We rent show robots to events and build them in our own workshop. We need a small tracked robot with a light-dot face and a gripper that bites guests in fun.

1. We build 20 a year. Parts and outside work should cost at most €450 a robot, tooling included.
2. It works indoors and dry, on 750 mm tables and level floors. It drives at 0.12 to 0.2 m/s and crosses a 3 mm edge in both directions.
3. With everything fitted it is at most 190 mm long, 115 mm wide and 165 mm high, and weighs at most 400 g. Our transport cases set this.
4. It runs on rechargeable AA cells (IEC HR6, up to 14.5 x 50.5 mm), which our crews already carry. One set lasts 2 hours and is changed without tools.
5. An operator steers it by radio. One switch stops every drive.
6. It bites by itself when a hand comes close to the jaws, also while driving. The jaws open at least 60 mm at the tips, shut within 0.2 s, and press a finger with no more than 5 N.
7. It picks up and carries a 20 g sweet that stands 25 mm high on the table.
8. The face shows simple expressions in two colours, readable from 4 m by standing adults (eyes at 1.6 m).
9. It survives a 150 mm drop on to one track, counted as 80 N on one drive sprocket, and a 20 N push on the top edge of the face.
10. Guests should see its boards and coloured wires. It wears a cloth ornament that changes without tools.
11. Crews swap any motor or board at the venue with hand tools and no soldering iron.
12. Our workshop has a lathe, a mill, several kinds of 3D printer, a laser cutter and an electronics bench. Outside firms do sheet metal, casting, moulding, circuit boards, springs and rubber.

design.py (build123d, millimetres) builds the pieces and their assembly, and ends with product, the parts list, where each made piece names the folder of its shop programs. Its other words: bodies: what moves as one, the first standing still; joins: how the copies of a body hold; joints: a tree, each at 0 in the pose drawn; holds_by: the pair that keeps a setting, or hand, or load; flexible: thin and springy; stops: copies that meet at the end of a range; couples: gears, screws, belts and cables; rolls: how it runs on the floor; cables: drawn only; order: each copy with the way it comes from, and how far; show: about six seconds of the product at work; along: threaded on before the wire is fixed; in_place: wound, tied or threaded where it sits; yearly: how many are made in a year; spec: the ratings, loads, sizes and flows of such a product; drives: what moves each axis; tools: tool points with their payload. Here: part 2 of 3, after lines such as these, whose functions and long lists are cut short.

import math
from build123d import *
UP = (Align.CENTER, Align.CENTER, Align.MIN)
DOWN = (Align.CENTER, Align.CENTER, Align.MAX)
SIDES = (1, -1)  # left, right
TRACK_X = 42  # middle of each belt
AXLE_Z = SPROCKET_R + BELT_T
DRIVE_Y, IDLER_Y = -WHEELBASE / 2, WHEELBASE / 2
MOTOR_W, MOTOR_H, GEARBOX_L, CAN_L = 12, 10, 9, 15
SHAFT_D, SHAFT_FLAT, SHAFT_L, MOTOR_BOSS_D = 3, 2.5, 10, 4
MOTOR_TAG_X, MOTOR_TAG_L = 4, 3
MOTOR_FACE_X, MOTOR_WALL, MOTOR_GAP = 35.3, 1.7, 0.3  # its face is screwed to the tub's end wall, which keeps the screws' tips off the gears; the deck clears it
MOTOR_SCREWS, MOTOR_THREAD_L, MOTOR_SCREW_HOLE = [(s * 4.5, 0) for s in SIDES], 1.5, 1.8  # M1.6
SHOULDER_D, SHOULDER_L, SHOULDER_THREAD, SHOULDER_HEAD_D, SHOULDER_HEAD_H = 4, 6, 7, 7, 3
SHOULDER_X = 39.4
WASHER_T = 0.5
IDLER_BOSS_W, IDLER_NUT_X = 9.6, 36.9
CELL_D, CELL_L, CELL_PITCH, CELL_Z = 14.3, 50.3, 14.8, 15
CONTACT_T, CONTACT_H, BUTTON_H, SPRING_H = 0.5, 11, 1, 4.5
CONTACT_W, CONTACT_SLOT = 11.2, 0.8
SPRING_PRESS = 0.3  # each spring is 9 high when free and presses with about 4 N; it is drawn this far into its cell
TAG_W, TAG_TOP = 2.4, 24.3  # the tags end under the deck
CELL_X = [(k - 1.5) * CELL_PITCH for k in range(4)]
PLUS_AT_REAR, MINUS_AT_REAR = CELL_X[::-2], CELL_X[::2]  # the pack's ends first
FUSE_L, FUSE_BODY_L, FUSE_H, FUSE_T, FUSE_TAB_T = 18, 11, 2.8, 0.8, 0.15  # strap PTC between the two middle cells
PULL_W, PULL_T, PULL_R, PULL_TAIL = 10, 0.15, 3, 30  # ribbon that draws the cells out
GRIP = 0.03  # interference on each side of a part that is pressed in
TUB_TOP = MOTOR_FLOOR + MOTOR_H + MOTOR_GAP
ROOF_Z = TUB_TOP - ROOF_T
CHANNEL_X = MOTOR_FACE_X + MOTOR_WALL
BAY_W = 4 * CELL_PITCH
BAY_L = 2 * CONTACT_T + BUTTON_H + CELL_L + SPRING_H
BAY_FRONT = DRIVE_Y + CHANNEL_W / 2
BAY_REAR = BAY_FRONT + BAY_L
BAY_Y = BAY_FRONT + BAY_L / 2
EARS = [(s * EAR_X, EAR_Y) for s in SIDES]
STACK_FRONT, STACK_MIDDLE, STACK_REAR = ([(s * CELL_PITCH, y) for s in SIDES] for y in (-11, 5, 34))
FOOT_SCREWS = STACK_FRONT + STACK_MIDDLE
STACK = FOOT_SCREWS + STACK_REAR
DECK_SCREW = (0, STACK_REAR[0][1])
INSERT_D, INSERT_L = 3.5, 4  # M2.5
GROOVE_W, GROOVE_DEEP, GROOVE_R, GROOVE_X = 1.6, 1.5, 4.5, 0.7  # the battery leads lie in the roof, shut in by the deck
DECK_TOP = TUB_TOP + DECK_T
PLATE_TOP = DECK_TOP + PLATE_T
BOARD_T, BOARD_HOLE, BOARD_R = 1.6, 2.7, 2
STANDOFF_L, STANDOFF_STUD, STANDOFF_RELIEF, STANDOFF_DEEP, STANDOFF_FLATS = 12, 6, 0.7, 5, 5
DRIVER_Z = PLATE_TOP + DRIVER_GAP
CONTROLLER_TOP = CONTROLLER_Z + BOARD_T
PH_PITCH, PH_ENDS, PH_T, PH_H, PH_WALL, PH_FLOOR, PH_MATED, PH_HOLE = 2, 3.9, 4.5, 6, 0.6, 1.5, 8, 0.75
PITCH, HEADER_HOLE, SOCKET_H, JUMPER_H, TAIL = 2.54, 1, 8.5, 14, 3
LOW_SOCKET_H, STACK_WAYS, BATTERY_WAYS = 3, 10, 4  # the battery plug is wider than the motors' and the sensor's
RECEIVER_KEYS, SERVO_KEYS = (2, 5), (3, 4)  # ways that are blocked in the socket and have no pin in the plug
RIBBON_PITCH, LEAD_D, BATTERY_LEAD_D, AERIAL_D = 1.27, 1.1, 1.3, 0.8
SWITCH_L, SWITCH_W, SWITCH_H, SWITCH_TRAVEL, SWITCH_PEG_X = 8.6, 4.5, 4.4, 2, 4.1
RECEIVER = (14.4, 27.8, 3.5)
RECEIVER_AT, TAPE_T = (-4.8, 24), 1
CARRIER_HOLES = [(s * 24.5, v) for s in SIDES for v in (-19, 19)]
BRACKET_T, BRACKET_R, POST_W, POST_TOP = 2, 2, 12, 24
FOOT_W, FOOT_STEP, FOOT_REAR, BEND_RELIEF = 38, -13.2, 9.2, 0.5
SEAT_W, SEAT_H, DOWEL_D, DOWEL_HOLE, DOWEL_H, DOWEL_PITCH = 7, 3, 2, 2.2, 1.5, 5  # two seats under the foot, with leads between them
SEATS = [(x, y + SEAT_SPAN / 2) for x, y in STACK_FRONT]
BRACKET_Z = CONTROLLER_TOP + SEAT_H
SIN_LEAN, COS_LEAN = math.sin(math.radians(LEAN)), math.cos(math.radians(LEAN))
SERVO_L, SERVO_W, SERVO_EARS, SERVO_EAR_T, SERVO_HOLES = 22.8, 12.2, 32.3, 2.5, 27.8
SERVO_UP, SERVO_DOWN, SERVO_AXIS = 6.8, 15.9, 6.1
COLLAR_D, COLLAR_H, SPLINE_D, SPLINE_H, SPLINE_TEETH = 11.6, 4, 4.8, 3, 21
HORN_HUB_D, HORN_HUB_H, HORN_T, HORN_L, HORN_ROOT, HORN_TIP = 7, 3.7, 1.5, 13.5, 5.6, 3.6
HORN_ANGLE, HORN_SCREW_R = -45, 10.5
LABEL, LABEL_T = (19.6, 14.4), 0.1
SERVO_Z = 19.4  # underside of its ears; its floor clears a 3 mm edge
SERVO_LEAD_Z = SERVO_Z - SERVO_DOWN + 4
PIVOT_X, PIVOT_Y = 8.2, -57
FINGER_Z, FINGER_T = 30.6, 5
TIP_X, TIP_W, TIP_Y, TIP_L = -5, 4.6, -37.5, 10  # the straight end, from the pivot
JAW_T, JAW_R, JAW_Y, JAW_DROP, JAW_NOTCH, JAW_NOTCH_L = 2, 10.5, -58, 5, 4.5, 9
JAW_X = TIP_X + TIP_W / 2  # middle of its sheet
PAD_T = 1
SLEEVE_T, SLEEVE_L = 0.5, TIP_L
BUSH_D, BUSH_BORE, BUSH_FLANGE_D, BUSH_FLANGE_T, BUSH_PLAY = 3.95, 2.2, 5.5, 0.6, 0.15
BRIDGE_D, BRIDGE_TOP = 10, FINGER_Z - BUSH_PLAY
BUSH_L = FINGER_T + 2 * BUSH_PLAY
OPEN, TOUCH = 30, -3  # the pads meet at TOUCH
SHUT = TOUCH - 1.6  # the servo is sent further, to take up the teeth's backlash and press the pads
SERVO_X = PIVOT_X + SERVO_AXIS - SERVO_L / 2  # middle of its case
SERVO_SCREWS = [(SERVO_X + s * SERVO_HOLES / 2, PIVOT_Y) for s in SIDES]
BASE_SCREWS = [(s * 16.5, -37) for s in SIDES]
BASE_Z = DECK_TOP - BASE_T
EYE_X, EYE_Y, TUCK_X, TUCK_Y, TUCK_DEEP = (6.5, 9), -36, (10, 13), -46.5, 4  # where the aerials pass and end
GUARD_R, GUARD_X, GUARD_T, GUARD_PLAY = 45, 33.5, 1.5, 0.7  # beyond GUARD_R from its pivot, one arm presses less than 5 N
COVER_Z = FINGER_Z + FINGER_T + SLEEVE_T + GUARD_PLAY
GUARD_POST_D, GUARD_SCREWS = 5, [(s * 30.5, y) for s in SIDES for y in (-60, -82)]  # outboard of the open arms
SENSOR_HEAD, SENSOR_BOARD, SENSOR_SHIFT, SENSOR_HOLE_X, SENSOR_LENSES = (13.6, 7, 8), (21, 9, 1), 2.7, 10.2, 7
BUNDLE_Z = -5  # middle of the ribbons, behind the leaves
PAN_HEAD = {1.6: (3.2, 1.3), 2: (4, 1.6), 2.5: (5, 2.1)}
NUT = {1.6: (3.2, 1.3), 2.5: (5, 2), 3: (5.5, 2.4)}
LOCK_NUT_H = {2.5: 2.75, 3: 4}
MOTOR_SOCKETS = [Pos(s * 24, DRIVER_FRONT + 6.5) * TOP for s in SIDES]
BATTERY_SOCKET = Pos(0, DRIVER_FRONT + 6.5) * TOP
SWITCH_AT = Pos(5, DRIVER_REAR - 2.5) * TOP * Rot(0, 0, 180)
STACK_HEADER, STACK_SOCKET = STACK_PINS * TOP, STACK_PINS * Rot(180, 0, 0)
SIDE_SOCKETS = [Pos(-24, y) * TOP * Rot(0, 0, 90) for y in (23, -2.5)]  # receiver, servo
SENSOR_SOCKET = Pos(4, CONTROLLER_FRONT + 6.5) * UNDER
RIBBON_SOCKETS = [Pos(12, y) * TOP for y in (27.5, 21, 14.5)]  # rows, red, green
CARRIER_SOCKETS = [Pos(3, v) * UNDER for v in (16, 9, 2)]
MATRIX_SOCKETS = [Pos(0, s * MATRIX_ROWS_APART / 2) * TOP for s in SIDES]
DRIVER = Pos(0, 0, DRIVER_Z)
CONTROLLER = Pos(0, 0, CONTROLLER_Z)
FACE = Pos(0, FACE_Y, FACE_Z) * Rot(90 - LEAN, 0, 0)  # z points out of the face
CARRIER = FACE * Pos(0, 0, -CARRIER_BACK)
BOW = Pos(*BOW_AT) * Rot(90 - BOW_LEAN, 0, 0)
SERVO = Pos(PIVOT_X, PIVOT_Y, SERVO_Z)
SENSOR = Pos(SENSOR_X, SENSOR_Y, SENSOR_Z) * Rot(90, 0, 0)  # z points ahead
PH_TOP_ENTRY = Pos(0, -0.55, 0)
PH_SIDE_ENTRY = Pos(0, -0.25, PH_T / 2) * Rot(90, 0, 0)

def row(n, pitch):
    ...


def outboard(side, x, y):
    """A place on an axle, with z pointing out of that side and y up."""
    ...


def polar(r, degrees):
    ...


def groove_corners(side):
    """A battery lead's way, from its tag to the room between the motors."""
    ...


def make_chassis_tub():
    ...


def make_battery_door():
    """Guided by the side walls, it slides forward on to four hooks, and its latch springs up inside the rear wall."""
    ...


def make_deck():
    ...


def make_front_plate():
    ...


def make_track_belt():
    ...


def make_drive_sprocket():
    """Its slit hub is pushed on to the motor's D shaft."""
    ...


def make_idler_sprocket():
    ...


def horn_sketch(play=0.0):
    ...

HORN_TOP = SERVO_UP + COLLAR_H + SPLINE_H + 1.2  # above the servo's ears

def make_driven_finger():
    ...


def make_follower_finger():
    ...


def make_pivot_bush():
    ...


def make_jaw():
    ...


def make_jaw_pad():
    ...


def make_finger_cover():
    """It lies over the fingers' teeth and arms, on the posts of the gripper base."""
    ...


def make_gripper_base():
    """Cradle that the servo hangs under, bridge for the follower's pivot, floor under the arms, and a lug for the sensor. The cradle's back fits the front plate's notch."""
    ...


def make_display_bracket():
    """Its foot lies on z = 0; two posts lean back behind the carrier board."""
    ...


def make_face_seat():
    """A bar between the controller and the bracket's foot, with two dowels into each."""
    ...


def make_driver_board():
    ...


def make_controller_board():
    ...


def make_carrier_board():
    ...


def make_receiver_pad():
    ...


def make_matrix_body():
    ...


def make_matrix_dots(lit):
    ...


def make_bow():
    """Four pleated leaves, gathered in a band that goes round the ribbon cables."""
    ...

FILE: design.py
def make_sleeve():
    """Adhesive tape, wound round a finger's end; it shuts the jaw's tang in its channel."""
    with BuildPart() as sleeve:
        with BuildSketch():
            RectangleRounded(TIP_W + 2 * SLEEVE_T, FINGER_T + 2 * SLEEVE_T, SLEEVE_T)
            Rectangle(TIP_W, FINGER_T, mode=Mode.SUBTRACT)
        extrude(amount=SLEEVE_L)
    return sleeve.part


def make_gearmotor():
    end = -GEARBOX_L - CAN_L
    with BuildPart() as motor:
        Box(MOTOR_W, MOTOR_H, MOTOR_THREAD_L, align=DOWN)
        with Locations(*MOTOR_SCREWS):
            Hole(0.8)
        with Locations((0, 0, 1 - GEARBOX_L)):
            Box(MOTOR_W, MOTOR_H, 1, align=DOWN)
        with Locations(*[(s * (MOTOR_W / 2 - 1.1), s * (1.1 - MOTOR_H / 2), -0.5) for s in SIDES]):  # posts between the plates
            Cylinder(1, GEARBOX_L - 1, align=DOWN)
        with Locations((-1.8, -1.8, 0.8 - GEARBOX_L)):  # middle gears
            Cylinder(2.9, 3.2, align=UP)
        Cylinder(MOTOR_BOSS_D / 2, 0.8, align=UP)
        Cylinder(SHAFT_D / 2 + 0.03, 4, mode=Mode.SUBTRACT)
        with BuildSketch(Plane.XY.offset(-GEARBOX_L)):
            Circle(MOTOR_W / 2)
            Rectangle(MOTOR_W + 1, MOTOR_H, mode=Mode.INTERSECT)
        extrude(amount=-CAN_L)
        with Locations((0, 0, end)):  # rear bearing
            Cylinder(2.5, 1, align=DOWN)
        with Locations(*[(s * MOTOR_TAG_X, 0, end) for s in SIDES]):
            Box(0.4, 1.8, MOTOR_TAG_L, align=DOWN)
    return motor.part


def make_motor_shaft():
    with BuildPart() as shaft:
        with Locations((0, 0, -4.5)):
            Cylinder(SHAFT_D / 2, SHAFT_L + 4.5, align=UP)
        with Locations((0, SHAFT_FLAT, 1)):
            Box(SHAFT_D, SHAFT_D, SHAFT_L, align=UP, mode=Mode.SUBTRACT)
        with BuildSketch(Plane.XY.offset(-4.5)):  # last gear
            Circle(3.3)
            with PolarLocations(3.5, 22):
                Rectangle(0.9, 0.5)
        extrude(amount=2.8)
    return shaft.part


def make_servo_case():
    mid = SERVO_AXIS - SERVO_L / 2
    with BuildPart() as case:
        with BuildSketch(Plane.XY.offset(-SERVO_DOWN)):
            with Locations((mid, 0)):
                RectangleRounded(SERVO_L, SERVO_W, 0.6)
        extrude(amount=SERVO_DOWN + SERVO_UP)
        with BuildSketch(Plane.XY.offset(4), Plane.XY.offset(-10)):  # seams between lid, middle and floor
            with Locations((mid, 0)):
                Rectangle(SERVO_L + 1, SERVO_W + 1)
                Rectangle(SERVO_L - 0.5, SERVO_W - 0.5, mode=Mode.SUBTRACT)
        extrude(amount=0.25, mode=Mode.SUBTRACT)
        with BuildSketch():
            with Locations((mid, 0)):
                RectangleRounded(SERVO_EARS, SERVO_W, 1)
                with GridLocations(SERVO_HOLES, 0, 2, 1):
                    Circle(1.05, mode=Mode.SUBTRACT)
        extrude(amount=SERVO_EAR_T)
        with BuildSketch(Plane.XY.offset(SERVO_UP)):
            Circle(COLLAR_D / 2)
            with Locations((-6.6, 0)):
                Circle(2.8)
        extrude(amount=COLLAR_H)
        with Locations((0, 0, SERVO_UP + COLLAR_H)):
            Hole(SPLINE_D / 2 + 0.2, 2)
    return case.part


def make_servo_output():
    top = SERVO_UP + COLLAR_H + SPLINE_H
    with BuildPart() as output:
        with Locations((0, 0, top)):
            Cylinder(SPLINE_D / 2, SPLINE_H + 2, align=DOWN)
            with PolarLocations(SPLINE_D / 2, SPLINE_TEETH):
                Box(0.5, 0.3, SPLINE_H - 0.4, align=DOWN, mode=Mode.SUBTRACT)
            Hole(1, SPLINE_H + 1)
    return output.part


def make_servo_horn():
    with BuildPart() as horn:
        with BuildSketch(Plane.XY.offset(HORN_TOP)):
            add(horn_sketch())
            with Locations(*[polar(r, HORN_ANGLE) for r in (6, 8.5, HORN_L)]):
                Circle(0.5, mode=Mode.SUBTRACT)
            with Locations(polar(HORN_SCREW_R, HORN_ANGLE)):
                Circle(0.85, mode=Mode.SUBTRACT)  # drilled out for the M1.6 screw
        extrude(amount=-HORN_T)
        with Locations((0, 0, HORN_TOP)):
            Cylinder(HORN_HUB_D / 2, HORN_HUB_H, align=DOWN)
            Hole(1.1)
        with Locations((0, 0, SERVO_UP + COLLAR_H + SPLINE_H)):  # 21-tooth spline
            Cylinder(SPLINE_D / 2, SPLINE_H, align=DOWN, mode=Mode.SUBTRACT)
            with PolarLocations(SPLINE_D / 2, SPLINE_TEETH):
                Box(0.5, 0.3, HORN_HUB_H - 1.2, align=DOWN)
    return horn.part


def make_servo_label():
    """The foil on the case's front, without its print; z points out of it."""
    with BuildPart() as label:
        with BuildSketch():
            RectangleRounded(*LABEL, 0.5)
        extrude(amount=LABEL_T)
    return label.part


def make_sensor_module():
    """z points ahead from the board's front face."""
    with BuildPart() as module:
        with Locations((SENSOR_SHIFT, 0)):
            Box(*SENSOR_BOARD, align=DOWN)
        with Locations((SENSOR_HOLE_X, 0)):
            Hole(1.1)
        Box(*SENSOR_HEAD, align=UP)
        with Locations(*[(x, y, SENSOR_HEAD[2]) for x, y in row(2, SENSOR_LENSES)]):  # emitter and detector
            Hole(2.2, 0.6)
    return module.part


def make_receiver():
    with BuildPart() as module:
        Box(RECEIVER[0], RECEIVER[1], 1.2, align=UP)
        with Locations((0, 3, 1.2)):
            Box(RECEIVER[0] - 3, RECEIVER[1] - 12, RECEIVER[2] - 1.2, align=UP)  # screening can
    return module.part


def make_cell():
    with BuildPart() as cell:
        Cylinder(CELL_D / 2, CELL_L - 1.2, align=UP)
        chamfer(cell.edges().filter_by(GeomType.CIRCLE), 0.4)
        Cylinder(2.55, CELL_L, align=UP)
    return cell.part


def make_contact(button=None, spring=None):
    """A plated plate with a button and a conical spring at those x; a single one has a solder tag."""
    single = button is None or spring is None
    with BuildPart() as contact:
        with BuildSketch():
            RectangleRounded(CONTACT_W + CELL_PITCH * (not single), CONTACT_H, 1)
            if single:
                Rectangle(TAG_W, TAG_TOP - CELL_Z, align=(Align.CENTER, Align.MIN))
        extrude(amount=CONTACT_T)
        if button is not None:
            with Locations((button, 0, CONTACT_T)):
                Cone(3, 2, BUTTON_H, align=UP)
        if spring is not None:
            rise = SPRING_H + SPRING_PRESS - 0.4
            with BuildLine():
                coil = Helix(rise / 4, rise, 3.8, center=(spring, 0, CONTACT_T + 0.1), cone_angle=-22)
            with BuildSketch(Plane(coil @ 0, z_dir=coil % 0)):
                Circle(0.3)
            sweep(path=coil, is_frenet=True)
    return contact.part


def make_pack_fuse():
    """A strap PTC; its nickel tabs lie on z = 0."""
    with BuildPart() as fuse:
        Box(FUSE_L, FUSE_H, FUSE_TAB_T, align=UP)
        Box(FUSE_BODY_L, FUSE_H, FUSE_T, align=UP)
    return fuse.part


def make_pull_ribbon():
    """Glued under the roof at one end, it runs over the four cells, down the wall and back under them."""
    bottom = CELL_Z - CELL_D / 2 - 2 * PULL_T
    with BuildPart() as strip:
        with BuildSketch(Plane.XZ):
            with Locations((0, (ROOF_Z + bottom) / 2)):
                RectangleRounded(BAY_W, ROOF_Z - bottom, PULL_R)
                RectangleRounded(BAY_W - 2 * PULL_T, ROOF_Z - bottom - 2 * PULL_T, PULL_R - PULL_T, mode=Mode.SUBTRACT)
            with Locations((BAY_W / 2 - PULL_TAIL, CELL_Z)):
                Rectangle(BAY_W, BAY_W, align=Align.MAX, mode=Mode.SUBTRACT)
            with Locations((PULL_R - BAY_W / 2, CELL_Z)):
                Rectangle(BAY_W, BAY_W, align=(Align.MAX, Align.CENTER), mode=Mode.SUBTRACT)
        extrude(amount=PULL_W / 2, both=True)
    return strip.part


def ph_width(n):
    return (n - 1) * PH_PITCH + PH_ENDS


def make_ph_socket(n, entry):
    with BuildPart() as socket:
        with Locations(entry):
            Box(ph_width(n), PH_T, PH_H, align=UP)
            with Locations((0, 0, PH_FLOOR)):
                Box(ph_width(n) - 2 * PH_WALL, PH_T - 2 * PH_WALL, PH_H, align=UP, mode=Mode.SUBTRACT)
            with Locations((0, PH_T / 2, PH_FLOOR + 1)):  # keyway
                Box(ph_width(n) - 4.4, 2 * PH_WALL, PH_H, align=UP, mode=Mode.SUBTRACT)
        with Locations(*[(x, y, 2) for x, y in row(n, PH_PITCH)]):
            Box(0.5, 0.5, TAIL + 2, align=DOWN)
        if entry is PH_TOP_ENTRY:
            with Locations((0, 0, PH_FLOOR)):
                Box(ph_width(n) - 2 * PH_WALL, 1, 1, align=UP, mode=Mode.SUBTRACT)
    return socket.part


def make_ph_plug(n):
    with BuildPart() as plug:
        with Locations((0, 0, PH_FLOOR)):
            Box(ph_width(n) - 2 * PH_WALL + GRIP, PH_T - 2 * PH_WALL, PH_H - PH_FLOOR, align=UP)
        with Locations((0, 0, PH_H)):
            Box(ph_width(n), PH_T, PH_MATED - PH_H, align=UP)
        with Locations((0, PH_T / 2 - PH_WALL, PH_FLOOR + 1)):  # key
            Box(ph_width(n) - 4.6, 2 * PH_WALL, PH_H - PH_FLOOR, align=UP)
    return plug.part


def open_ways(n, keys):
    return [place for way, place in enumerate(row(n, PITCH), 1) if way not in keys]


def make_pin_socket(n, high, pin, keys=()):
    with BuildPart() as socket:
        Box(n * PITCH, 2.5, high, align=UP)
        with Locations(*row(n, PITCH)):
            Box(0.6, 0.3, TAIL, align=DOWN)
        with Locations(*[(x, y, high) for x, y in open_ways(n, keys)]):
            if high > LOW_SOCKET_H:
                Box(pin, pin, high - 2, align=DOWN, mode=Mode.SUBTRACT)
            else:
                Cylinder(pin / 2, high - 0.3, align=DOWN, mode=Mode.SUBTRACT)
    return socket.part


def make_pin_header():
    with BuildPart() as header:
        Box(STACK_WAYS * PITCH, PITCH, PITCH, align=UP)
        with Locations(*[(x, y, -TAIL) for x, y in row(STACK_WAYS, PITCH)]):
            Box(0.64, 0.64, TAIL + PITCH + 6, align=UP)
    return header.part


def make_jumper_plug(keys):
    with BuildPart() as plug:
        Box(8 * PITCH, PITCH, JUMPER_H, align=UP)
        with Locations(*open_ways(8, keys)):
            Box(0.64, 0.64, 6, align=DOWN)
        with Locations(*[(x, -PITCH / 2, JUMPER_H / 2) for x, _ in row(8, PITCH)]):  # windows of the contacts' catches
            Box(1.5, 0.8, 3, mode=Mode.SUBTRACT)
        with Locations((0, PITCH / 2, JUMPER_H / 2)):  # finger groove
            Box(8 * PITCH, 0.6, 2, mode=Mode.SUBTRACT)
    return plug.part


def make_switch_body():
    with BuildPart() as body:
        Box(SWITCH_L, SWITCH_W, SWITCH_H, align=UP)
        with Locations((0, -SWITCH_W / 2, SWITCH_H / 2)):
            Box(2 + SWITCH_TRAVEL, 2, 1.7, mode=Mode.SUBTRACT)
        with Locations(*row(3, SWITCH_TRAVEL)):
            Box(0.6, 0.4, TAIL, align=DOWN)
        with Locations(*row(2, 2 * SWITCH_PEG_X)):
            Box(0.3, 1.1, TAIL, align=DOWN)
    return body.part


def make_switch_lever():
    with BuildPart() as lever:
        with Locations((-SWITCH_TRAVEL / 2, 0.95 - SWITCH_W / 2, SWITCH_H / 2)):
            Box(2, 5, 1.5, align=(Align.CENTER, Align.MAX, Align.CENTER))
    return lever.part


def make_pan_screw(d, length, pointed=False):
    head_d, head_h = PAN_HEAD[d]
    tip, lead = (0.1 * d, 0.8 * d) if pointed else (0.38 * d, 0.12 * d)
    with BuildPart() as screw:
        with BuildSketch(Plane.XZ):
            with BuildLine():
                Polyline((0.29 * head_d, head_h), (0, head_h), (0, -length), (tip, -length), (d / 2, lead - length), (d / 2, 0), (head_d / 2, 0), (head_d / 2, 0.45 * head_h))
                RadiusArc((head_d / 2, 0.45 * head_h), (0.29 * head_d, head_h), -0.7 * head_h)
            make_face()
        revolve(axis=Axis.Z)
        with Locations((0, 0, head_h)):  # cross recess
            Box(0.55 * head_d, 0.13 * head_d, 0.55 * head_h, align=DOWN, mode=Mode.SUBTRACT)
            Box(0.13 * head_d, 0.55 * head_d, 0.55 * head_h, align=DOWN, mode=Mode.SUBTRACT)
    return screw.part


def make_shoulder_screw():
    with BuildPart() as screw:
        with Locations((0, 0, SHOULDER_L)):
            Cylinder(SHOULDER_HEAD_D / 2, SHOULDER_HEAD_H, align=UP)
        chamfer(screw.edges().group_by(Axis.Z)[-1], 0.3)
        with BuildSketch(Plane.XY.offset(SHOULDER_L + SHOULDER_HEAD_H)):
            RegularPolygon(1, 6, major_radius=False)
        extrude(amount=-1.5, mode=Mode.SUBTRACT)
        Cylinder(SHOULDER_D / 2, SHOULDER_L, align=UP)
        Cylinder(1.5, SHOULDER_THREAD, align=DOWN)
        chamfer(screw.edges().group_by(Axis.Z)[0], 0.3)
    return screw.part


def make_hexagon(flats, high, bore):
    with BuildPart() as nut:
        with BuildSketch():
            RegularPolygon(flats / 2, 6, major_radius=False)
            Circle(bore / 2, mode=Mode.SUBTRACT)
        extrude(amount=high)
    return nut.part


def make_lock_nut(d):
    flats, high = NUT[d]
    with BuildPart() as nut:
        add(make_hexagon(flats, high, d))
        with Locations((0, 0, high)):
            Cone(0.47 * flats, 0.4 * flats, LOCK_NUT_H[d] - high, align=UP)
        Hole(d / 2)
    return nut.part


def make_standoff():
    with BuildPart() as standoff:
        with BuildSketch():
            RegularPolygon(STANDOFF_FLATS / 2, 6, major_radius=False)
        extrude(amount=STANDOFF_L)
        with Locations((0, 0, STANDOFF_L)):
            Hole(1.25, STANDOFF_DEEP)
        Cylinder(0.95, STANDOFF_RELIEF, align=DOWN)
        with Locations((0, 0, -STANDOFF_RELIEF)):
            Cylinder(1.25, STANDOFF_STUD - STANDOFF_RELIEF, align=DOWN)
        chamfer(standoff.edges().group_by(Axis.Z)[0], 0.3)
    return standoff.part


def make_ring(outside, bore, high, align=UP):
    with BuildPart() as ring:
        Cylinder(outside / 2, high, align=align)
        Cylinder(bore / 2, high, align=align, mode=Mode.SUBTRACT)
    return ring.part


# ---------------------------------------------------------------- cables

COLOURS = {"purple": "#6b4c9a", "grey": "#96968f", "white": "#e8e6dc", "black": "#1c1c1c", "brown": "#6a3a28", "red": "#c8342c",
           "orange": "#ee8a30", "yellow": "#e6cf58", "green": "#58a860", "blue": "#3a4f9a"}
RAINBOW = ["purple", "grey", "white", "black", "brown", "red", "orange", "yellow"]
X, Y, Z = Vector(1, 0, 0), Vector(0, 1, 0), Vector(0, 0, 1)


def at(place, x=0, y=0, z=0):
    return (place * Pos(x, y, z)).position


def core(d, colour, stations):
    """One core through the stations, each a point and the way that it runs there."""
    return {"d": d, "finish": COLOURS[colour] + " plastic", "through": [["chassis", [round(v, 2) for v in p], [round(v, 3) for v in w]] for p, w in stations]}


def wire(d, colour, points):
    """One core through the points; it leaves and arrives along its first and last step."""
    points = [Vector(p) for p in points]
    steps = [(b - a).normalized() for a, b in zip(points, points[1:])]
    ways = [steps[0], steps[0], *[(a + b).normalized() for a, b in zip(steps[1:-2], steps[2:-1])], steps[-1], steps[-1]]
    return core(d, colour, zip(points, ways))


def flat_cable(d, colours, stations):
    """Cores side by side; each station is the cable's middle and the step from one core to the next."""
    middle = (len(colours) - 1) / 2
    return [wire(d, colour, [Vector(p) + Vector(step) * (k - middle) for p, step in stations]) for k, colour in enumerate(colours)]


def from_plug(place, way=1, out=2):
    """Two stations that lead straight out of a PH plug."""
    step = (at(place, x=way) - at(place)) * PH_PITCH
    return [(at(place, z=PH_MATED), step), (at(place, z=PH_MATED + out), step)]


def ribbon(k, loop):
    """From the controller up through the bow's band, round its loop, and back down to the carrier."""
    flat = X * RIBBON_PITCH
    rear, front = BUNDLE_Z - (2.5 - k) * RIBBON_PITCH, BUNDLE_Z + (2.5 - k) * RIBBON_PITCH
    start, end = CONTROLLER * RIBBON_SOCKETS[k] * PH_TOP_ENTRY, CARRIER * CARRIER_SOCKETS[k] * PH_TOP_ENTRY
    rise = [(at(start, x=-2, z=26), flat), (at(BOW, 1, -16, rear), flat), (at(BOW, 0, -3, rear), flat), (at(BOW, 0, 3, rear), flat)]
    fall = [(at(BOW, 0, 3, front), flat), (at(BOW, 0, -3, front), flat), (at(BOW, 2, -11 - 5 * k, front + 3 + k), flat)]
    return flat_cable(RIBBON_PITCH, RAINBOW[::-1 if k else 1], from_plug(start) + rise + [(p, Vector(s).normalized() * RIBBON_PITCH) for p, s in loop] + fall + from_plug(end, -1)[::-1])


LOOPS = [
    [((1, 29, 124), (1, -0.3, 0.2)), ((-1.5, 30.5, 137), (1, -0.4, 0.2)), ((-4.5, 25, 143), (1, -0.4, 0.2)), ((-7, 19.5, 137.5), (1, -0.4, 0.2)), ((-4.5, 19, 122), (1, -0.2, 0.15))],
    [((-5, 26, 113.5), (1, 0, 0.7)), ((-15, 30, 118), (0.7, 0.2, 1)), ((-21.5, 26, 122.5), (0.7, 0.2, 1)), ((-19, 20.5, 123), (0.7, 0.2, 1)), ((-7, 20.5, 117), (1, 0, 0.7))],
    [((-8, 24.5, 115), (1, 0, 0.7)), ((-26, 33, 106), (0, 0, 1)), ((-33, 26.5, 107), (0, 0, 1)), ((-26, 20, 109.5), (0, 0, 1)), ((-7.5, 19.5, 116), (1, 0, 0.7))],
]


def motor_lead(side):
    plug = DRIVER * MOTOR_SOCKETS[side < 0] * PH_SIDE_ENTRY
    tag_x = MOTOR_FACE_X - GEARBOX_L - CAN_L - MOTOR_TAG_L
    leads = []
    for k, colour in ((1, "red"), (-1, "brown")):
        way = [(26 + k, -26, 34.5), (23.5 + k / 2, -30.5 - k, 34), (15, -29.5 - k, 33), (7, -25 - 2 * k, 32), (3.5, DRIVE_Y - 3.5 * k, 26),
               (4, DRIVE_Y - MOTOR_TAG_X * k, 21.5), (tag_x - 1, DRIVE_Y - MOTOR_TAG_X * k, AXLE_Z), (tag_x, DRIVE_Y - MOTOR_TAG_X * k, AXLE_Z)]
        leads.append(wire(LEAD_D, colour, [at(plug, side * k, 0, PH_MATED), at(plug, side * k, 0, PH_MATED + 2), *[(side * x, y, z) for x, y, z in way]]))
    return leads


def battery_lead(k, colour):
    """k: 1 for the plus tag on the left, -1 for the minus tag on the right. It lies in its groove under the deck, and rises between the motors."""
    pin, z = at(DRIVER * BATTERY_SOCKET * PH_SIDE_ENTRY, k * (BATTERY_WAYS - 1) * PH_PITCH / 2, 0, PH_MATED), TUB_TOP - GROOVE_DEEP / 2
    tag, outer, inner, mouth = (Vector(x, y, z) for x, y in groove_corners(k))
    across, rise = X * k * GROOVE_R, Vector(1.5 * k, DRIVE_Y, (z + pin.Z) / 2)
    stations = [(Vector(tag.X, BAY_REAR - CONTACT_T, z), -Y), (outer + Y * GROOVE_R, -Y), (outer - across, -k * X), (inner + across, -k * X), (inner - Y * GROOVE_R, -Y),
                (mouth, -Y), (rise, Z), (pin - Y * 1.5, Y), (pin, Y)]
    return core(BATTERY_LEAD_D, colour, stations)


def receiver_lead(pin, colour, pad, way):
    top = CONTROLLER * SIDE_SOCKETS[0] * Pos((pin - 4.5) * PITCH, 0, SOCKET_H + JUMPER_H)
    end = Vector(RECEIVER_AT[0] + (pad - 1.5) * PITCH, RECEIVER_AT[1] - RECEIVER[1] / 2 + 4, CONTROLLER_TOP + TAPE_T + 1.2)
    return wire(LEAD_D, colour, [at(top), at(top, z=0.5), *way, end + Z * 5, end])


def aerial(colour, x, way, tuck_x):
    start = Vector(RECEIVER_AT[0] + x, RECEIVER_AT[1] - RECEIVER[1] / 2, CONTROLLER_TOP + TAPE_T + 0.6)
    end = Vector(tuck_x, TUCK_Y, BASE_Z)
    return wire(AERIAL_D, colour, [start, start - Y, *way, end - Z, end + Z * (TUCK_DEEP - 1)])


def cables():
    servo_plug = CONTROLLER * SIDE_SOCKETS[1] * Pos(2.5 * PITCH, 0, SOCKET_H + JUMPER_H)
    servo_end = Vector(PIVOT_X + SERVO_AXIS, PIVOT_Y, SERVO_LEAD_Z)
    sensor_end = at(SENSOR, SENSOR_HEAD[0] / 2 + 1.5, SENSOR_BOARD[1] / 2 - 1, -SENSOR_BOARD[2] - LEAD_D / 2)  # pads on its back, straight under the front plate's slot
    low, beside, d = CONTROLLER_TOP + SEAT_H / 2, -FOOT_W / 2 - 1.8, LEAD_D
    eye = lambda k: [(EYE_X[k], EYE_Y, z) for z in (DECK_TOP + 1, BASE_Z)]
    return [
        *[strand for k, loop in enumerate(LOOPS) for strand in ribbon(k, loop)],
        *motor_lead(1), *motor_lead(-1), battery_lead(1, "red"), battery_lead(-1, "black"),
        *flat_cable(d, ["brown", "red", "orange"], [
            (at(servo_plug), Y * PITCH), (at(servo_plug, z=0.5), Y * PITCH), ((-19, 4, 71.5), Y * 2), ((-14, 4, 66.5), Y * 1.5), ((-18.5, 4, 58), (0.8, 0.8, 0)), ((beside, 2, 51), X * d),
            ((beside, -5, low), X * d), ((beside, -15, low), X * d), ((beside, -25, low), X * d), ((-21, -33, 43), X * d), ((-21, -38.5, 36.5), (0.9, -0.3, 0.5)), ((-15, -42, 33.5), Z * d),
            ((-3, -41, 32), Z * d), ((3, -40.2, 27), X * d), ((6, -40.5, 19), X * d), ((14, -41, 10), (0.6, 0.9, 0)), ((22.5, -50, 7.5), X * d), (servo_end + X * 2.5, -Y * d), (servo_end, -Y * d)]),
        *flat_cable(d, ["green", "yellow", "orange"], [
            *from_plug(CONTROLLER * SENSOR_SOCKET * PH_SIDE_ENTRY, -1), ((2.5, -35, 39.5), X * 1.4), ((-2, -38, 34), X * 1.3), ((-6, -36.5, 27), X * 1.2),
            (sensor_end + Z * 3, X * 1.2), (sensor_end, X * 1.2)]),
        receiver_lead(7, "red", 3, [(-19, 29, 72), (-5, 28, 70), (0.5, 18, 63)]),
        receiver_lead(6, "brown", 2, [(-19, 26.5, 72), (-7, 25, 70), (-2.5, 17, 63)]),
        receiver_lead(4, "white", 1, [(-19, 21, 72), (-10, 19, 73), (-6, 15, 64)]),
        receiver_lead(1, "purple", 0, [(-21, 15, 81), (-15, 16, 88), (-9, 14, 82), (-9, 13, 64)]),
        aerial("green", 4, [(0, -6, low), (7, -18, low), (10, -29, low), (11.5, -36, 41), (7.5, -36.5, 34), *eye(0), (2.5, -37, 11), (-4, -39, 7), (-14, -43, 7), (-22, -48, 7), (-26.5, -58, 7),
                            (-26.5, -71, 7), (-22.5, -81, 7), (-14, -83, 7), (-3.5, -77.5, 6.5), (9, -72, 6), (17, -66, 8), (19, -57, 11), (16, -48.5, 12.5), (11, -46.5, 16)], TUCK_X[0]),
        aerial("blue", 6, [(2, -6, low), (9, -18, low), (12, -29, low), (13.5, -36, 41), (9.5, -36.5, 34), *eye(1), (14, -38.5, 14.5), (22, -50, 13), (28, -56.5, 13), (37, -51, 13),
                           (46, -47, 13), (51.5, -52, 13), (49, -63, 13), (41, -73, 13), (31, -78.5, 13), (22, -73.5, 13), (18, -64, 13), (17, -53, 14.5), (14, -47.5, 17)], TUCK_X[1]),
    ]


if __name__ == "__main__":
    belt, drive_sprocket, idler_sprocket = make_track_belt(), make_drive_sprocket(), make_idler_sprocket()
    motor, shaft, cell, axle = make_gearmotor(), make_motor_shaft(), make_cell(), make_shoulder_screw()
    bridge = make_contact(-CELL_PITCH / 2, CELL_PITCH / 2)
    plus, minus = make_contact(button=0), make_contact(spring=0)
    jaw, jaw_pad, sleeve, seat = make_jaw(), make_jaw_pad(), make_sleeve(), make_face_seat()
    short_screw, middle_screw, screw = (make_pan_screw(2.5, length) for length in (6, 8, 10))
    servo_screw, motor_screw = make_pan_screw(2, 7, pointed=True), make_pan_screw(1.6, 3)
    nut, axle_nut, standoff = make_lock_nut(2.5), make_lock_nut(3), make_standoff()
    washer, insert = make_ring(7, 3.2, WASHER_T), make_ring(INSERT_D, 2.5, INSERT_L, DOWN)
    power_socket, power_plug = make_ph_socket(2, PH_SIDE_ENTRY), make_ph_plug(2)
    ribbon_socket, ribbon_plug = make_ph_socket(8, PH_TOP_ENTRY), make_ph_plug(8)
    matrix_socket = make_pin_socket(12, LOW_SOCKET_H, 0.5 - GRIP)
    power_places = [DRIVER * place for place in MOTOR_SOCKETS]
    ribbon_places = [CONTROLLER * place for place in RIBBON_SOCKETS] + [CARRIER * place for place in CARRIER_SOCKETS]
    finger_middle = FINGER_Z + FINGER_T / 2
    upright = lambda x, thick: Plane((x - thick / 2, PIVOT_Y, finger_middle), x_dir=(0, 1, 0), z_dir=(1, 0, 0)).location
    flip = Rot(180, 0, 0)
    assembly = Compound(children=[
        Pos() * make_chassis_tub(),  # Chassis tub-1
        Pos() * make_battery_door(),  # Battery door-1
        *[Pos(s * CELL_PITCH, BAY_FRONT, CELL_Z) * Rot(-90, 0, 0) * bridge for s in SIDES],  # Bridge contact
        *[Pos(x, BAY_REAR, CELL_Z) * Rot(90, 0, 0) * minus for x in MINUS_AT_REAR],  # Minus contact
        *[Pos(x, BAY_REAR, CELL_Z) * Rot(90, 0, 0) * plus for x in PLUS_AT_REAR],  # Plus contact
        Pos(0, BAY_REAR - CONTACT_T, TAG_TOP - FUSE_H / 2) * Rot(90, 0, 0) * make_pack_fuse(),  # Pack fuse-1
        Pos(0, BAY_Y) * make_pull_ribbon(),  # Pull ribbon-1
        *[Pos(x, BAY_Y + way * (BAY_L / 2 - CONTACT_T - SPRING_H), CELL_Z) * Rot(90 * way, 0, 0) * cell for x, way in zip(CELL_X, (1, -1, 1, -1))],  # Cell
        *[outboard(s, MOTOR_FACE_X, DRIVE_Y) * motor for s in SIDES],  # Gearmotor
        *[outboard(s, MOTOR_FACE_X, DRIVE_Y) * shaft for s in SIDES],  # Motor shaft
        *[outboard(s, TRACK_X, DRIVE_Y) * drive_sprocket for s in SIDES],  # Drive sprocket
        *[outboard(s, CHANNEL_X, DRIVE_Y) * Pos(*place) * motor_screw for s in SIDES for place in MOTOR_SCREWS],  # Motor screw
        *[outboard(s, TRACK_X, IDLER_Y) * idler_sprocket for s in SIDES],  # Idler sprocket
        *[outboard(s, TRACK_X, 0) * belt for s in SIDES],  # Track belt
        *[outboard(s, SHOULDER_X, IDLER_Y) * axle for s in SIDES],  # Idler axle
        *[outboard(s, SHOULDER_X - WASHER_T, IDLER_Y) * washer for s in SIDES],  # Axle washer
        *[outboard(s, IDLER_NUT_X, IDLER_Y) * flip * Rot(0, 0, 90) * axle_nut for s in SIDES],  # Axle nut
        Pos(0, 0, TUB_TOP) * make_deck(),  # Deck-1
        Pos(0, 0, DECK_TOP) * make_front_plate(),  # Front plate-1
        *[Pos(x, y, DRIVER_Z) * insert for x, y in STACK],  # Insert
        *[Pos(x, y, TUB_TOP) * insert for x, y in (*EARS, DECK_SCREW)],  # Insert
        *[Pos(x, y, DECK_TOP) * insert for x, y in BASE_SCREWS],  # Insert
        *[Pos(x, y, PLATE_TOP) * middle_screw for x, y in EARS + BASE_SCREWS],  # Plate screw
        *[Pos(x, y, BRACKET_Z + BRACKET_T) * screw for x, y in FOOT_SCREWS],  # Screw
        *[Pos(x, y, CONTROLLER_TOP) * short_screw for x, y in STACK_REAR],  # Short screw
        Pos(*DECK_SCREW, DECK_TOP) * short_screw,  # Short screw-3
        *[CARRIER * Pos(x, y, BOARD_T) * middle_screw for x, y in CARRIER_HOLES],  # Carrier screw
        *[CARRIER * Pos(x, y, -BRACKET_T) * flip * nut for x, y in CARRIER_HOLES],  # Nut
        *[Pos(x, y, CONTROLLER_TOP) * seat for x, y in SEATS],  # Face seat
        *[Pos(x, y, DRIVER_Z + BOARD_T) * standoff for x, y in STACK],  # Standoff
        DRIVER * make_driver_board(),  # Driver board-1
        *[place * power_socket for place in power_places],  # Power socket
        *[place * PH_SIDE_ENTRY * power_plug for place in power_places],  # Power plug
        DRIVER * BATTERY_SOCKET * make_ph_socket(BATTERY_WAYS, PH_SIDE_ENTRY),  # Battery socket-1
        DRIVER * BATTERY_SOCKET * PH_SIDE_ENTRY * make_ph_plug(BATTERY_WAYS),  # Battery plug-1
        DRIVER * SWITCH_AT * make_switch_body(),  # Power switch-1
        DRIVER * SWITCH_AT * make_switch_lever(),  # Switch lever-1
        DRIVER * STACK_HEADER * make_pin_header(),  # Pin header-1
        CONTROLLER * make_controller_board(),  # Controller board-1
        CONTROLLER * STACK_SOCKET * make_pin_socket(STACK_WAYS, SOCKET_H, 0.64 - GRIP),  # Pin socket-1
        CONTROLLER * SIDE_SOCKETS[0] * make_pin_socket(8, SOCKET_H, 0.64 - GRIP, RECEIVER_KEYS),  # Receiver socket-1
        CONTROLLER * SIDE_SOCKETS[0] * Pos(0, 0, SOCKET_H) * make_jumper_plug(RECEIVER_KEYS),  # Receiver plug-1
        CONTROLLER * SIDE_SOCKETS[1] * make_pin_socket(8, SOCKET_H, 0.64 - GRIP, SERVO_KEYS),  # Servo socket-1
        CONTROLLER * SIDE_SOCKETS[1] * Pos(0, 0, SOCKET_H) * make_jumper_plug(SERVO_KEYS),  # Servo plug-1
        CONTROLLER * SENSOR_SOCKET * make_ph_socket(3, PH_SIDE_ENTRY),  # Sensor socket-1
        CONTROLLER * SENSOR_SOCKET * PH_SIDE_ENTRY * make_ph_plug(3),  # Sensor plug-1
        *[place * ribbon_socket for place in ribbon_places],  # Ribbon socket
        *[place * PH_TOP_ENTRY * ribbon_plug for place in ribbon_places],  # Ribbon plug
        Pos(*RECEIVER_AT, CONTROLLER_TOP) * make_receiver_pad(),  # Receiver pad-1
        Pos(*RECEIVER_AT, CONTROLLER_TOP + TAPE_T) * make_receiver(),  # Receiver-1
        Pos(0, 0, BRACKET_Z) * make_display_bracket(),  # Display bracket-1
        CARRIER * make_carrier_board(),  # Carrier board-1
        *[CARRIER * place * matrix_socket for place in MATRIX_SOCKETS],  # Matrix socket
        FACE * make_matrix_body(),  # Matrix body-1
        FACE * make_matrix_dots(False),  # Matrix dots-1
        FACE * make_matrix_dots(True),  # Matrix lit dots-1
        BOW * make_bow(),  # Bow-1
        Pos() * make_gripper_base(),  # Gripper base-1
        SENSOR * make_sensor_module(),  # Motion sensor-1
        SENSOR * Pos(SENSOR_HOLE_X, 0, -SENSOR_BOARD[2]) * flip * make_pan_screw(2, 5, pointed=True),  # Sensor screw-1
        SERVO * make_servo_case(),  # Servo case-1
        Pos(SERVO_X, PIVOT_Y - SERVO_W / 2, SERVO_Z - SERVO_DOWN / 2) * Rot(90, 0, 0) * make_servo_label(),  # Servo label-1
        SERVO * make_servo_output(),  # Servo output-1
        SERVO * make_servo_horn(),  # Servo horn-1
        *[Pos(x, y, SERVO_Z) * flip * servo_screw for x, y in SERVO_SCREWS],  # Servo screw
        SERVO * Pos(0, 0, HORN_TOP) * make_pan_screw(2, 4),  # Horn screw-1
        SERVO * Pos(*polar(HORN_SCREW_R, HORN_ANGLE), HORN_TOP) * make_pan_screw(1.6, 6),  # Finger screw-1
        Pos(PIVOT_X, PIVOT_Y, FINGER_Z) * Pos(*polar(HORN_SCREW_R, HORN_ANGLE)) * flip * make_hexagon(*NUT[1.6], 1.6),  # Finger nut-1
        Pos(PIVOT_X, PIVOT_Y, FINGER_Z) * make_driven_finger(),  # Driven finger-1
        Pos(-PIVOT_X, PIVOT_Y, FINGER_Z) * make_follower_finger(),  # Follower finger-1
        Pos(-PIVOT_X, PIVOT_Y, BRIDGE_TOP) * make_ring(3, 2, 3, DOWN),  # Pivot insert-1
        Pos(-PIVOT_X, PIVOT_Y, BRIDGE_TOP) * make_pivot_bush(),  # Pivot bush-1
        Pos(-PIVOT_X, PIVOT_Y, BRIDGE_TOP + BUSH_L + BUSH_FLANGE_T) * make_pan_screw(2, 8),  # Pivot screw-1
        Pos(0, 0, COVER_Z) * make_finger_cover(),  # Finger cover-1
        *[Pos(x, y, COVER_Z + GUARD_T) * servo_screw for x, y in GUARD_SCREWS],  # Cover screw
        upright(PIVOT_X + JAW_X, JAW_T) * jaw,  # Left jaw-1
        upright(-PIVOT_X - JAW_X, JAW_T) * jaw,  # Right jaw-1
        *[upright(s * (PIVOT_X + JAW_X - (JAW_T + PAD_T) / 2), PAD_T) * jaw_pad for s in SIDES],  # Jaw pad
        *[Pos(s * (PIVOT_X + JAW_X), PIVOT_Y + TIP_Y, finger_middle) * Rot(90, 0, 0) * sleeve for s in SIDES],  # Sleeve
    ])


def copies(name, *numbers):
    return [f"{name}-{n}" for n in numbers]

def put(names, way, travel=30):
    return {"put": [names] if isinstance(names, str) else names, "from": list(way), "travel": travel}


def female(d, pitch, start, end):
    return {"male": False, "d": d, "pitch": pitch, "from": start, "to": end}


ABOVE, BELOW, AHEAD, BEHIND = (0, 0, 1), (0, 0, -1), (0, -1, 0), (0, 1, 0)
FACE_OUT, FACE_IN = (0, -COS_LEAN, SIN_LEAN), (0, COS_LEAN, -SIN_LEAN)
N20 = "micro metal gear motor N20, 6 V, 150:1, 105 rpm, 0.098 N m, stall 0.6 A"
MICRO_SERVO = "hobby servo micro 9 g, plastic gears, 0.15 N m"
MATRIX = "LED dot matrix 8 x 8, 60 mm, red and green, common-cathode rows, 24 pins, 20 mA a dot"
SLIDE_SWITCH = "slide switch SPDT, 8.6 x 4.4, 2 mm travel, lever 4, right angle"
CONTACTS = [*copies("Bridge contact", 1, 2), *copies("Minus contact", 1, 2), *copies("Plus contact", 1, 2)]
TUB_INSERTS, BASE_INSERTS = copies("Insert", *range(1, 10)), copies("Insert", 10, 11)
TRACKS = (("left", 1, 1), ("right", 2, -1))

product = {
    "name": "Tracked robot with LED face and gripper",
    "yearly": 20,
    "pieces": {
        "Chassis tub": {"folder": "chassis_tub", "material": "PA12", "finish": "black plastic"},
        "Battery door": {"folder": "battery_door", "material": "PA12", "finish": "black plastic"},
        "Deck": {"folder": "deck", "material": "acrylic", "finish": "black plastic"},
        "Front plate": {"folder": "front_plate", "material": "acrylic", "finish": "#0f5590 plastic"},
        "Gripper base": {"folder": "gripper_base", "material": "PA12", "finish": "#10204a plastic"},
        "Finger cover": {"folder": "finger_cover", "material": "PA12", "finish": "#10204a plastic"},
        "Driven finger": {"folder": "driven_finger", "material": "PETG", "finish": "#f59a23 plastic"},
        "Follower finger": {"folder": "follower_finger", "material": "PETG", "finish": "#f59a23 plastic"},
        "Pivot bush": {"folder": "pivot_bush", "material": "brass C360", "finish": "brass"},
        "Left jaw": {"folder": "jaw", "material": "PET", "finish": "#aaa850 plastic"},
        "Right jaw": {"folder": "jaw", "material": "PET", "finish": "#aaa850 plastic"},
        "Jaw pad": {"folder": "jaw_pad", "material": "rubber NR", "finish": "#b07a60 rubber"},
        "Face seat": {"folder": "face_seat", "material": "PA12", "finish": "black plastic"},
        "Display bracket": {"folder": "display_bracket", "material": "aluminium 5052-H32", "finish": "aluminium"},
        "Receiver pad": {"folder": "receiver_pad", "material": "foam", "finish": "white plastic"},
        "Driver board": {"folder": "driver_board", "material": "FR4", "finish": "#1c2a3c plastic"},
        "Controller board": {"folder": "controller_board", "material": "FR4", "finish": "#a4b6c2 plastic"},
        "Carrier board": {"folder": "carrier_board", "material": "FR4", "finish": "#1c1c58 plastic"},
        "Track belt": {"bought": "silicone belt of the hobby track set 22T, 14.6 wide, for 48 mm centres", "material": "silicone", "finish": "black rubber", "grams": 10.5},
        "Drive sprocket": {"bought": "drive sprocket of the hobby track set 22T, 35 mm, 3 mm D bore", "material": "ABS", "finish": "white plastic", "grams": 5},
        "Idler sprocket": {"bought": "idler sprocket of the hobby track set 22T, 35 mm, for a 4 mm shoulder screw", "material": "ABS", "finish": "white plastic", "grams": 5},
        "Gearmotor": {"bought": N20, "material": "steel", "finish": "zinc steel", "grams": 8.5,
                      "threads": [female(1.6, 0.35, [x, y, 0], [x, y, -MOTOR_THREAD_L]) for x, y in MOTOR_SCREWS]},
        "Motor shaft": {"bought": N20, "material": "steel", "finish": "steel", "grams": 1.5},
        "Servo case": {"bought": MICRO_SERVO, "material": "ABS", "finish": "#143c78 plastic", "grams": 8.3},
        "Servo label": {"bought": "foil label that comes on the servo's case", "material": "PET", "finish": "#c4c4c8 plastic", "grams": 0.04},
        "Servo output": {"bought": MICRO_SERVO, "material": "acetal (POM)", "finish": "white plastic", "grams": 0.2,
                         "threads": [female(2, 0.4, [0, 0, SERVO_UP + COLLAR_H + SPLINE_H], [0, 0, SERVO_UP + COLLAR_H - 1])]},
        "Servo horn": {"bought": "servo horn, single arm, 21-tooth spline 4.8", "material": "PA6", "finish": "#efdcb4 plastic", "grams": 0.3},
        "Matrix body": {"bought": MATRIX, "material": "PBT-GF30", "finish": "#221e24 plastic", "grams": 19},
        "Matrix dots": {"bought": MATRIX, "material": "epoxy", "finish": "#a8a8a0 plastic", "grams": 2.3},
        "Matrix lit dots": {"bought": MATRIX, "material": "epoxy", "finish": "#ff3838 plastic", "grams": 0.7},  # all 64 dots are alike; these are the ones lit for the scowl
        "Motion sensor": {"bought": "infrared distance sensor module, switches at 100 mm, 5 V 5 mA", "material": "FR4", "finish": "black plastic", "grams": 1.3},
        "Receiver": {"bought": "radio receiver module 433 MHz, serial, 5 V 16 mA, as a paired set with the operator's handset", "material": "FR4", "finish": "#a4b6c2 plastic", "grams": 2},
        "Cell": {"bought": "NiMH cell AA (HR6), 1.2 V, 2000 mAh", "material": "nickel-plated steel", "finish": "#3c7a46 plastic", "grams": 26.5},
        # Only the spring of each contact is flexible; its plate is stiff
        "Bridge contact": {"bought": "AA battery contact, double, button and conical spring, 2 A", "material": "nickel-plated steel", "finish": "nickel", "grams": 1.3, "flexible": True},
        "Minus contact": {"bought": "AA battery contact, conical spring, solder tag, 2 A", "material": "nickel-plated steel", "finish": "nickel", "grams": 0.7, "flexible": True},
        "Plus contact": {"bought": "AA battery contact, button, solder tag, 2 A", "material": "nickel-plated steel", "finish": "nickel", "grams": 0.6},
        "Pack fuse": {"bought": "resettable fuse (PTC), battery strap, 1.1 A hold, 2.7 A trip, 16 V", "material": "nickel", "finish": "nickel", "grams": 0.15},
        "Pull ribbon": {"bought": "satin ribbon 10 mm, cut to length", "material": "fabric", "finish": "black fabric", "grams": 0.1},
        "Power switch": {"bought": SLIDE_SWITCH, "material": "zinc steel", "finish": "zinc steel", "grams": 0.4},
        "Switch lever": {"bought": SLIDE_SWITCH, "material": "acetal (POM)", "finish": "black plastic", "grams": 0.04},
        "Power socket": {"bought": "JST PH socket, 2 ways, side entry, 2 A", "material": "PA6", "finish": "#202020 plastic", "grams": 0.15},
        "Power plug": {"bought": "JST PH plug, 2 ways, 2 A", "material": "PA6", "finish": "#202020 plastic", "grams": 0.1},
        "Battery socket": {"bought": "JST PH socket, 4 ways, side entry, 2 A", "material": "PA6", "finish": "#202020 plastic", "grams": 0.25},
        "Battery plug": {"bought": "JST PH plug, 4 ways, 2 A", "material": "PA6", "finish": "#202020 plastic", "grams": 0.2},
        "Sensor socket": {"bought": "JST PH socket, 3 ways, side entry, 2 A", "material": "PA6", "finish": "#202020 plastic", "grams": 0.2},
        "Sensor plug": {"bought": "JST PH plug, 3 ways, 2 A", "material": "PA6", "finish": "#202020 plastic", "grams": 0.15},
        "Ribbon socket": {"bought": "JST PH socket, 8 ways, top entry, 2 A", "material": "PA6", "finish": "white plastic", "grams": 0.45},
        "Ribbon plug": {"bought": "JST PH plug, 8 ways, 2 A", "material": "PA6", "finish": "white plastic", "grams": 0.4},
        "Pin header": {"bought": "board-stacking pin strip, 10 ways at 2.54 mm, 3 A", "material": "PBT-GF30", "finish": "black plastic", "grams": 0.6},
        "Pin socket": {"bought": "board-stacking socket strip, 10 ways at 2.54 mm, 3 A", "material": "PBT-GF30", "finish": "#303034 plastic", "grams": 0.45},
        "Receiver socket": {"bought": "socket strip, 8 ways at 2.54 mm, 3 A, keyed by blanks in ways 2 and 5", "material": "PBT-GF30", "finish": "#303034 plastic", "grams": 0.35},
        "Receiver plug": {"bought": "jumper plug 1x8, 2.54 mm pitch, 3 A, keyed: no pins 2 and 5", "material": "PBT-GF30", "finish": "#303034 plastic", "grams": 0.8},
        "Servo socket": {"bought": "socket strip, 8 ways at 2.54 mm, 3 A, keyed by blanks in ways 3 and 4", "material": "PBT-GF30", "finish": "#303034 plastic", "grams": 0.35},
        "Servo plug": {"bought": "jumper plug 1x8, 2.54 mm pitch, 3 A, keyed: no pins 3 and 4", "material": "PBT-GF30", "finish": "#303034 plastic", "grams": 0.8},
        "Matrix socket": {"bought": "turned-pin socket strip 1x12, 2.54 mm pitch, 3 mm high", "material": "PBT-GF30", "finish": "black plastic", "grams": 0.7},
        "Bow": {"bought": "ribbon bow 70 mm on an elastic band", "material": "fabric", "finish": "#a01c30 fabric", "grams": 3},
        "Sleeve": {"bought": "PVC adhesive tape, 10 wide, three turns", "material": "PVC", "finish": "#d24a68 plastic", "grams": 0.14},
        "Idler axle": {"bought": "shoulder screw 4 x 6, M3, 12.9", "material": "alloy steel 12.9", "finish": "zinc steel", "grams": 1.7,
                       "threads": [{"male": True, "d": 3, "pitch": 0.5, "from": [0, 0, -1.5], "to": [0, 0, -SHOULDER_THREAD]}]},
        "Standoff": {"bought": "male-female hexagon standoff M2.5 x 12 + 6, 5 across flats, brass", "material": "brass", "finish": "brass", "grams": 2.24,
                     "threads": [{"male": True, "d": 2.5, "pitch": 0.45, "from": [0, 0, -STANDOFF_RELIEF], "to": [0, 0, -STANDOFF_STUD]},
                                 female(2.5, 0.45, [0, 0, STANDOFF_L], [0, 0, STANDOFF_L - STANDOFF_DEEP])]},
        "Insert": {"bought": "INSERT M2.5x4"},
        "Axle washer": {"bought": "ISO7089 M3"},
        "Axle nut": {"bought": "ISO10511 M3"},
        "Nut": {"bought": "ISO10511 M2.5"},
        "Motor screw": {"bought": "ISO7045 M1.6x3"},
        "Finger nut": {"bought": "ISO4032 M1.6"},
        "Carrier screw": {"bought": "ISO7045 M2.5x8"},
        "Short screw": {"bought": "ISO7045 M2.5x6"},
        "Screw": {"bought": "ISO7045 M2.5x10"},
        "Plate screw": {"bought": "ISO7045 M2.5x8"},
        "Sensor screw": {"bought": "TAPPING 2x5"},
        "Servo screw": {"bought": "TAPPING 2x7"},
        "Cover screw": {"bought": "TAPPING 2x7"},
        "Horn screw": {"bought": "ISO7045 M2x4"},
        "Finger screw": {"bought": "ISO7045 M1.6x6"},
        "Pivot screw": {"bought": "ISO7045 M2x8"},
        "Pivot insert": {"bought": "INSERT M2x3"},
    },
    "bodies": {
        "chassis": ["Chassis tub-1"],
        **{f"{name} drive": [f"Drive sprocket-{n}", f"Motor shaft-{n}"] for name, n, _ in TRACKS},
        **{f"{name} idler": [f"Idler sprocket-{n}"] for name, n, _ in TRACKS},
        "driven finger": ["Driven finger-1", "Servo output-1", "Servo horn-1", "Horn screw-1", "Finger screw-1", "Finger nut-1", "Left jaw-1", "Jaw pad-1", "Sleeve-1"],
        "follower finger": ["Follower finger-1", "Right jaw-1", "Jaw pad-2", "Sleeve-2"],
        "switch lever": ["Switch lever-1"],
    },
    "joins": [
        ["Battery door-1", "Chassis tub-1", "snap"],
        *[[part, "Chassis tub-1", "glue"] for part in (*CONTACTS, "Pull ribbon-1")],
        ["Pack fuse-1", "Plus contact-2", "solder"], ["Pack fuse-1", "Minus contact-2", "solder"],
        *[[f"Drive sprocket-{n}", f"Motor shaft-{n}", "press"] for _, n, _ in TRACKS],
        *[[part, "Driver board-1", "solder"] for part in (*copies("Power socket", 1, 2), "Battery socket-1", "Power switch-1", "Pin header-1")],
        *[[part, "Controller board-1", "solder"] for part in ("Pin socket-1", "Receiver socket-1", "Servo socket-1", *copies("Ribbon socket", 1, 2, 3), "Sensor socket-1")],
        *[[part, "Carrier board-1", "solder"] for part in (*copies("Ribbon socket", 4, 5, 6), *copies("Matrix socket", 1, 2))],
        ["Pin socket-1", "Pin header-1", "press"],
        *[[f"{kind} plug-{n}", f"{kind} socket-{n}", "press"] for kind, count in (("Power", 2), ("Battery", 1), ("Sensor", 1), ("Receiver", 1), ("Servo", 1), ("Ribbon", 6)) for n in range(1, count + 1)],
        *[["Matrix body-1", f"Matrix socket-{n}", "press"] for n in (1, 2)],
        ["Matrix dots-1", "Matrix body-1", "glue"], ["Matrix lit dots-1", "Matrix body-1", "glue"],  # cast in by their maker
        ["Servo label-1", "Servo case-1", "glue"],
        ["Receiver pad-1", "Controller board-1", "glue"], ["Receiver-1", "Receiver pad-1", "glue"],  # double-sided foam tape
        # Inserts are knurled, and melted in with a hot tip
        *[[part, "Chassis tub-1", "press"] for part in TUB_INSERTS], *[[part, "Gripper base-1", "press"] for part in (*BASE_INSERTS, "Pivot insert-1")],
        ["Jaw pad-1", "Left jaw-1", "glue"], ["Jaw pad-2", "Right jaw-1", "glue"],
        *[["Sleeve-1", part, "glue"] for part in ("Driven finger-1", "Left jaw-1")], *[["Sleeve-2", part, "glue"] for part in ("Follower finger-1", "Right jaw-1")],  # by the tape's own adhesive
    ],
    "joints": [
        *[{"name": f"{name} track", "type": "hinge", "on": "chassis", "moves": f"{name} drive", "at": [s * TRACK_X, DRIVE_Y, AXLE_Z], "axis": [1, 0, 0]} for name, _, s in TRACKS],
        *[{"name": f"{name} idler", "type": "hinge", "on": "chassis", "moves": f"{name} idler", "at": [s * TRACK_X, IDLER_Y, AXLE_Z], "axis": [1, 0, 0]} for name, _, s in TRACKS],
        {"name": "bite", "type": "hinge", "on": "chassis", "moves": "driven finger", "at": [PIVOT_X, PIVOT_Y, FINGER_Z], "axis": [0, 0, 1], "range": [SHUT, OPEN]},
        {"name": "follower", "type": "hinge", "on": "chassis", "moves": "follower finger", "at": [-PIVOT_X, PIVOT_Y, FINGER_Z], "axis": [0, 0, 1], "range": [-OPEN, -SHUT]},
        {"name": "power off", "type": "slide", "on": "chassis", "moves": "switch lever", "at": list(at(DRIVER * SWITCH_AT, z=SWITCH_H / 2)), "axis": [-1, 0, 0], "range": [0, SWITCH_TRAVEL],
         "holds_by": ["Switch lever-1", "Power switch-1"]},  # the switch's own detent
    ],
    "stops": [{"joint": "power off", "at": end, "between": ["Switch lever-1", "Power switch-1"]} for end in (0, SWITCH_TRAVEL)],
    "couples": [
        *[{"follows": f"{name} idler", "drive": f"{name} track", "between": [f"Idler sprocket-{n}", f"Drive sprocket-{n}"], "belt": f"Track belt-{n}"} for name, n, _ in TRACKS],
        {"follows": "follower", "drive": "bite", "ratio": -1, "between": ["Follower finger-1", "Driven finger-1"]},
    ],
    "drives": [
        *[{"joint": f"{name} track", "by": [f"Gearmotor-{n}", f"Motor shaft-{n}"], "rated": 0.098, "peak": 0.15, "speed": 500} for name, n, _ in TRACKS],  # on 4.8 V, through the bridge; 0.16 m/s without load
        {"joint": "bite", "by": ["Servo case-1", "Servo output-1"], "rated": 0.05, "peak": 0.15, "speed": 500},  # each pad presses 0.43 N at the rated torque and 1.3 N at stall
    ],
    "tools": [{"on": "Left jaw-1", "at": [0, PIVOT_Y + JAW_Y, FINGER_Z], "payload_kg": 0.02}],
    # The sprockets roll on their belts, not on the floor, and both tracks drive; it steers by their difference
    "rolls": {"along": [0, -1, 0], "wheels": [[f"{name} track", f"Drive sprocket-{n}"] for name, n, _ in TRACKS], "driven_by": "left track"},
    # Rails
    #   VBAT, 4.8 V, 0.8 A in use, 2 A for moments with all three motors stalled: four NiMH cells with a resettable fuse (1.1 A hold) between the middle two, so that both tags and leads are fused;
    #     red and black leads to the driver board, a MOSFET against reversed cells and one that the slide switch gates (off stops all drives); a TPS3808 latches that one off under 4.0 V
    #   V7, 7 V, 0.4 A: MT3608 step-up on the driver board, through the pin header to the controller
    #   +5V, 0.09 A with the scowl, 0.26 A with every dot lit in one colour: AMS1117 on the controller, for the ATmega328P, LED driver, receiver and sensor
    # Loads
    #   left and right gearmotor, 0.43 A at stall: a DRV8847 on VBAT, limited to 0.5 A each, red and brown leads, PH plugs; the controller reads both currents and stops a blocked track
    #   servo, 0.7 A at stall: VBAT and a timer output, brown, red and orange lead, front jumper plug; a shunt tells the controller of a bite, and it eases off to 0.23 A, the rated torque
    #   matrix, 30 mA a dot for a ninth of the time: an HT16K33 on +5V, three ribbons for rows, red and green
    #   motion sensor: +5V and an interrupt input, green, yellow and orange lead, PH plug
    #   receiver: +5V and the serial port, four leads from the rear jumper plug; the green and blue loops are its aerial; its handset stays with the operator
    #   the controller measures VBAT, and warns on the face under 4.4 V
    "cables": cables(),
    # Screws that have no lock nut and go into metal (standoffs, gearboxes, inserts, finger nut) get a drop of threadlocker that is safe on plastics
    "order": [
        {"put": ["Chassis tub-1"]}, put(TUB_INSERTS, ABOVE), put(CONTACTS, BELOW), put("Pack fuse-1", ABOVE),
        {"put": ["Pull ribbon-1"], "in_place": "threaded"},
        put(copies("Axle nut", 1, 2), ABOVE),
        *[step for _, n, s in TRACKS for step in (put([f"Gearmotor-{n}", f"Motor shaft-{n}"], ABOVE), put(copies("Motor screw", 2 * n - 1, 2 * n), (s, 0, 0)))],
        put("Deck-1", ABOVE), put("Short screw-3", ABOVE), put("Front plate-1", ABOVE), put(copies("Plate screw", 1, 2), ABOVE),
        {"group": "driver", "steps": [
            {"put": ["Driver board-1"]}, put([*copies("Power socket", 1, 2), "Battery socket-1", "Pin header-1"], ABOVE), put(["Power switch-1", "Switch lever-1"], ABOVE)]},
        put("@driver", ABOVE), put(copies("Standoff", 1, 2, 3, 4, 5, 6), ABOVE),
        {"put": [*copies("Power plug", 1, 2), "Battery plug-1"], "path": [[0, -8, 0], [0, 0, 25]]},
        *[put(f"{name}-{n}", (s, 0, 0)) for _, n, s in TRACKS for name in ("Axle washer", "Idler sprocket", "Idler axle", "Drive sprocket")],
        {"put": copies("Track belt", 1, 2), "in_place": "wound"},  # endless, and stretched over the sprockets from the side
        {"group": "gripper", "steps": [
            {"put": ["Gripper base-1"]}, put(["Pivot insert-1", *BASE_INSERTS], ABOVE), put("Motion sensor-1", BEHIND), put("Sensor screw-1", BEHIND),
            put(["Servo case-1", "Servo output-1"], BELOW, 35), put("Servo label-1", AHEAD), put(copies("Servo screw", 1, 2), BELOW)]},
        put("@gripper", BELOW, 35), put(copies("Plate screw", 3, 4), ABOVE),
        {"group": "driven finger", "steps": [
            {"put": ["Driven finger-1"]}, put("Left jaw-1", ABOVE), put("Jaw pad-1", (-1, 0, 0)), {"put": ["Sleeve-1"], "in_place": "wound"},
            put("Servo horn-1", ABOVE), put("Finger screw-1", ABOVE), put("Finger nut-1", BELOW)]},
        put("@driven finger", ABOVE), put("Horn screw-1", ABOVE),
        {"group": "follower finger", "steps": [{"put": ["Follower finger-1"]}, put("Right jaw-1", ABOVE), put("Jaw pad-2", (1, 0, 0)), {"put": ["Sleeve-2"], "in_place": "wound"}]},
        put("@follower finger", ABOVE), put("Pivot bush-1", ABOVE), put("Pivot screw-1", ABOVE),
        put("Finger cover-1", ABOVE), put(copies("Cover screw", 1, 2, 3, 4), ABOVE),
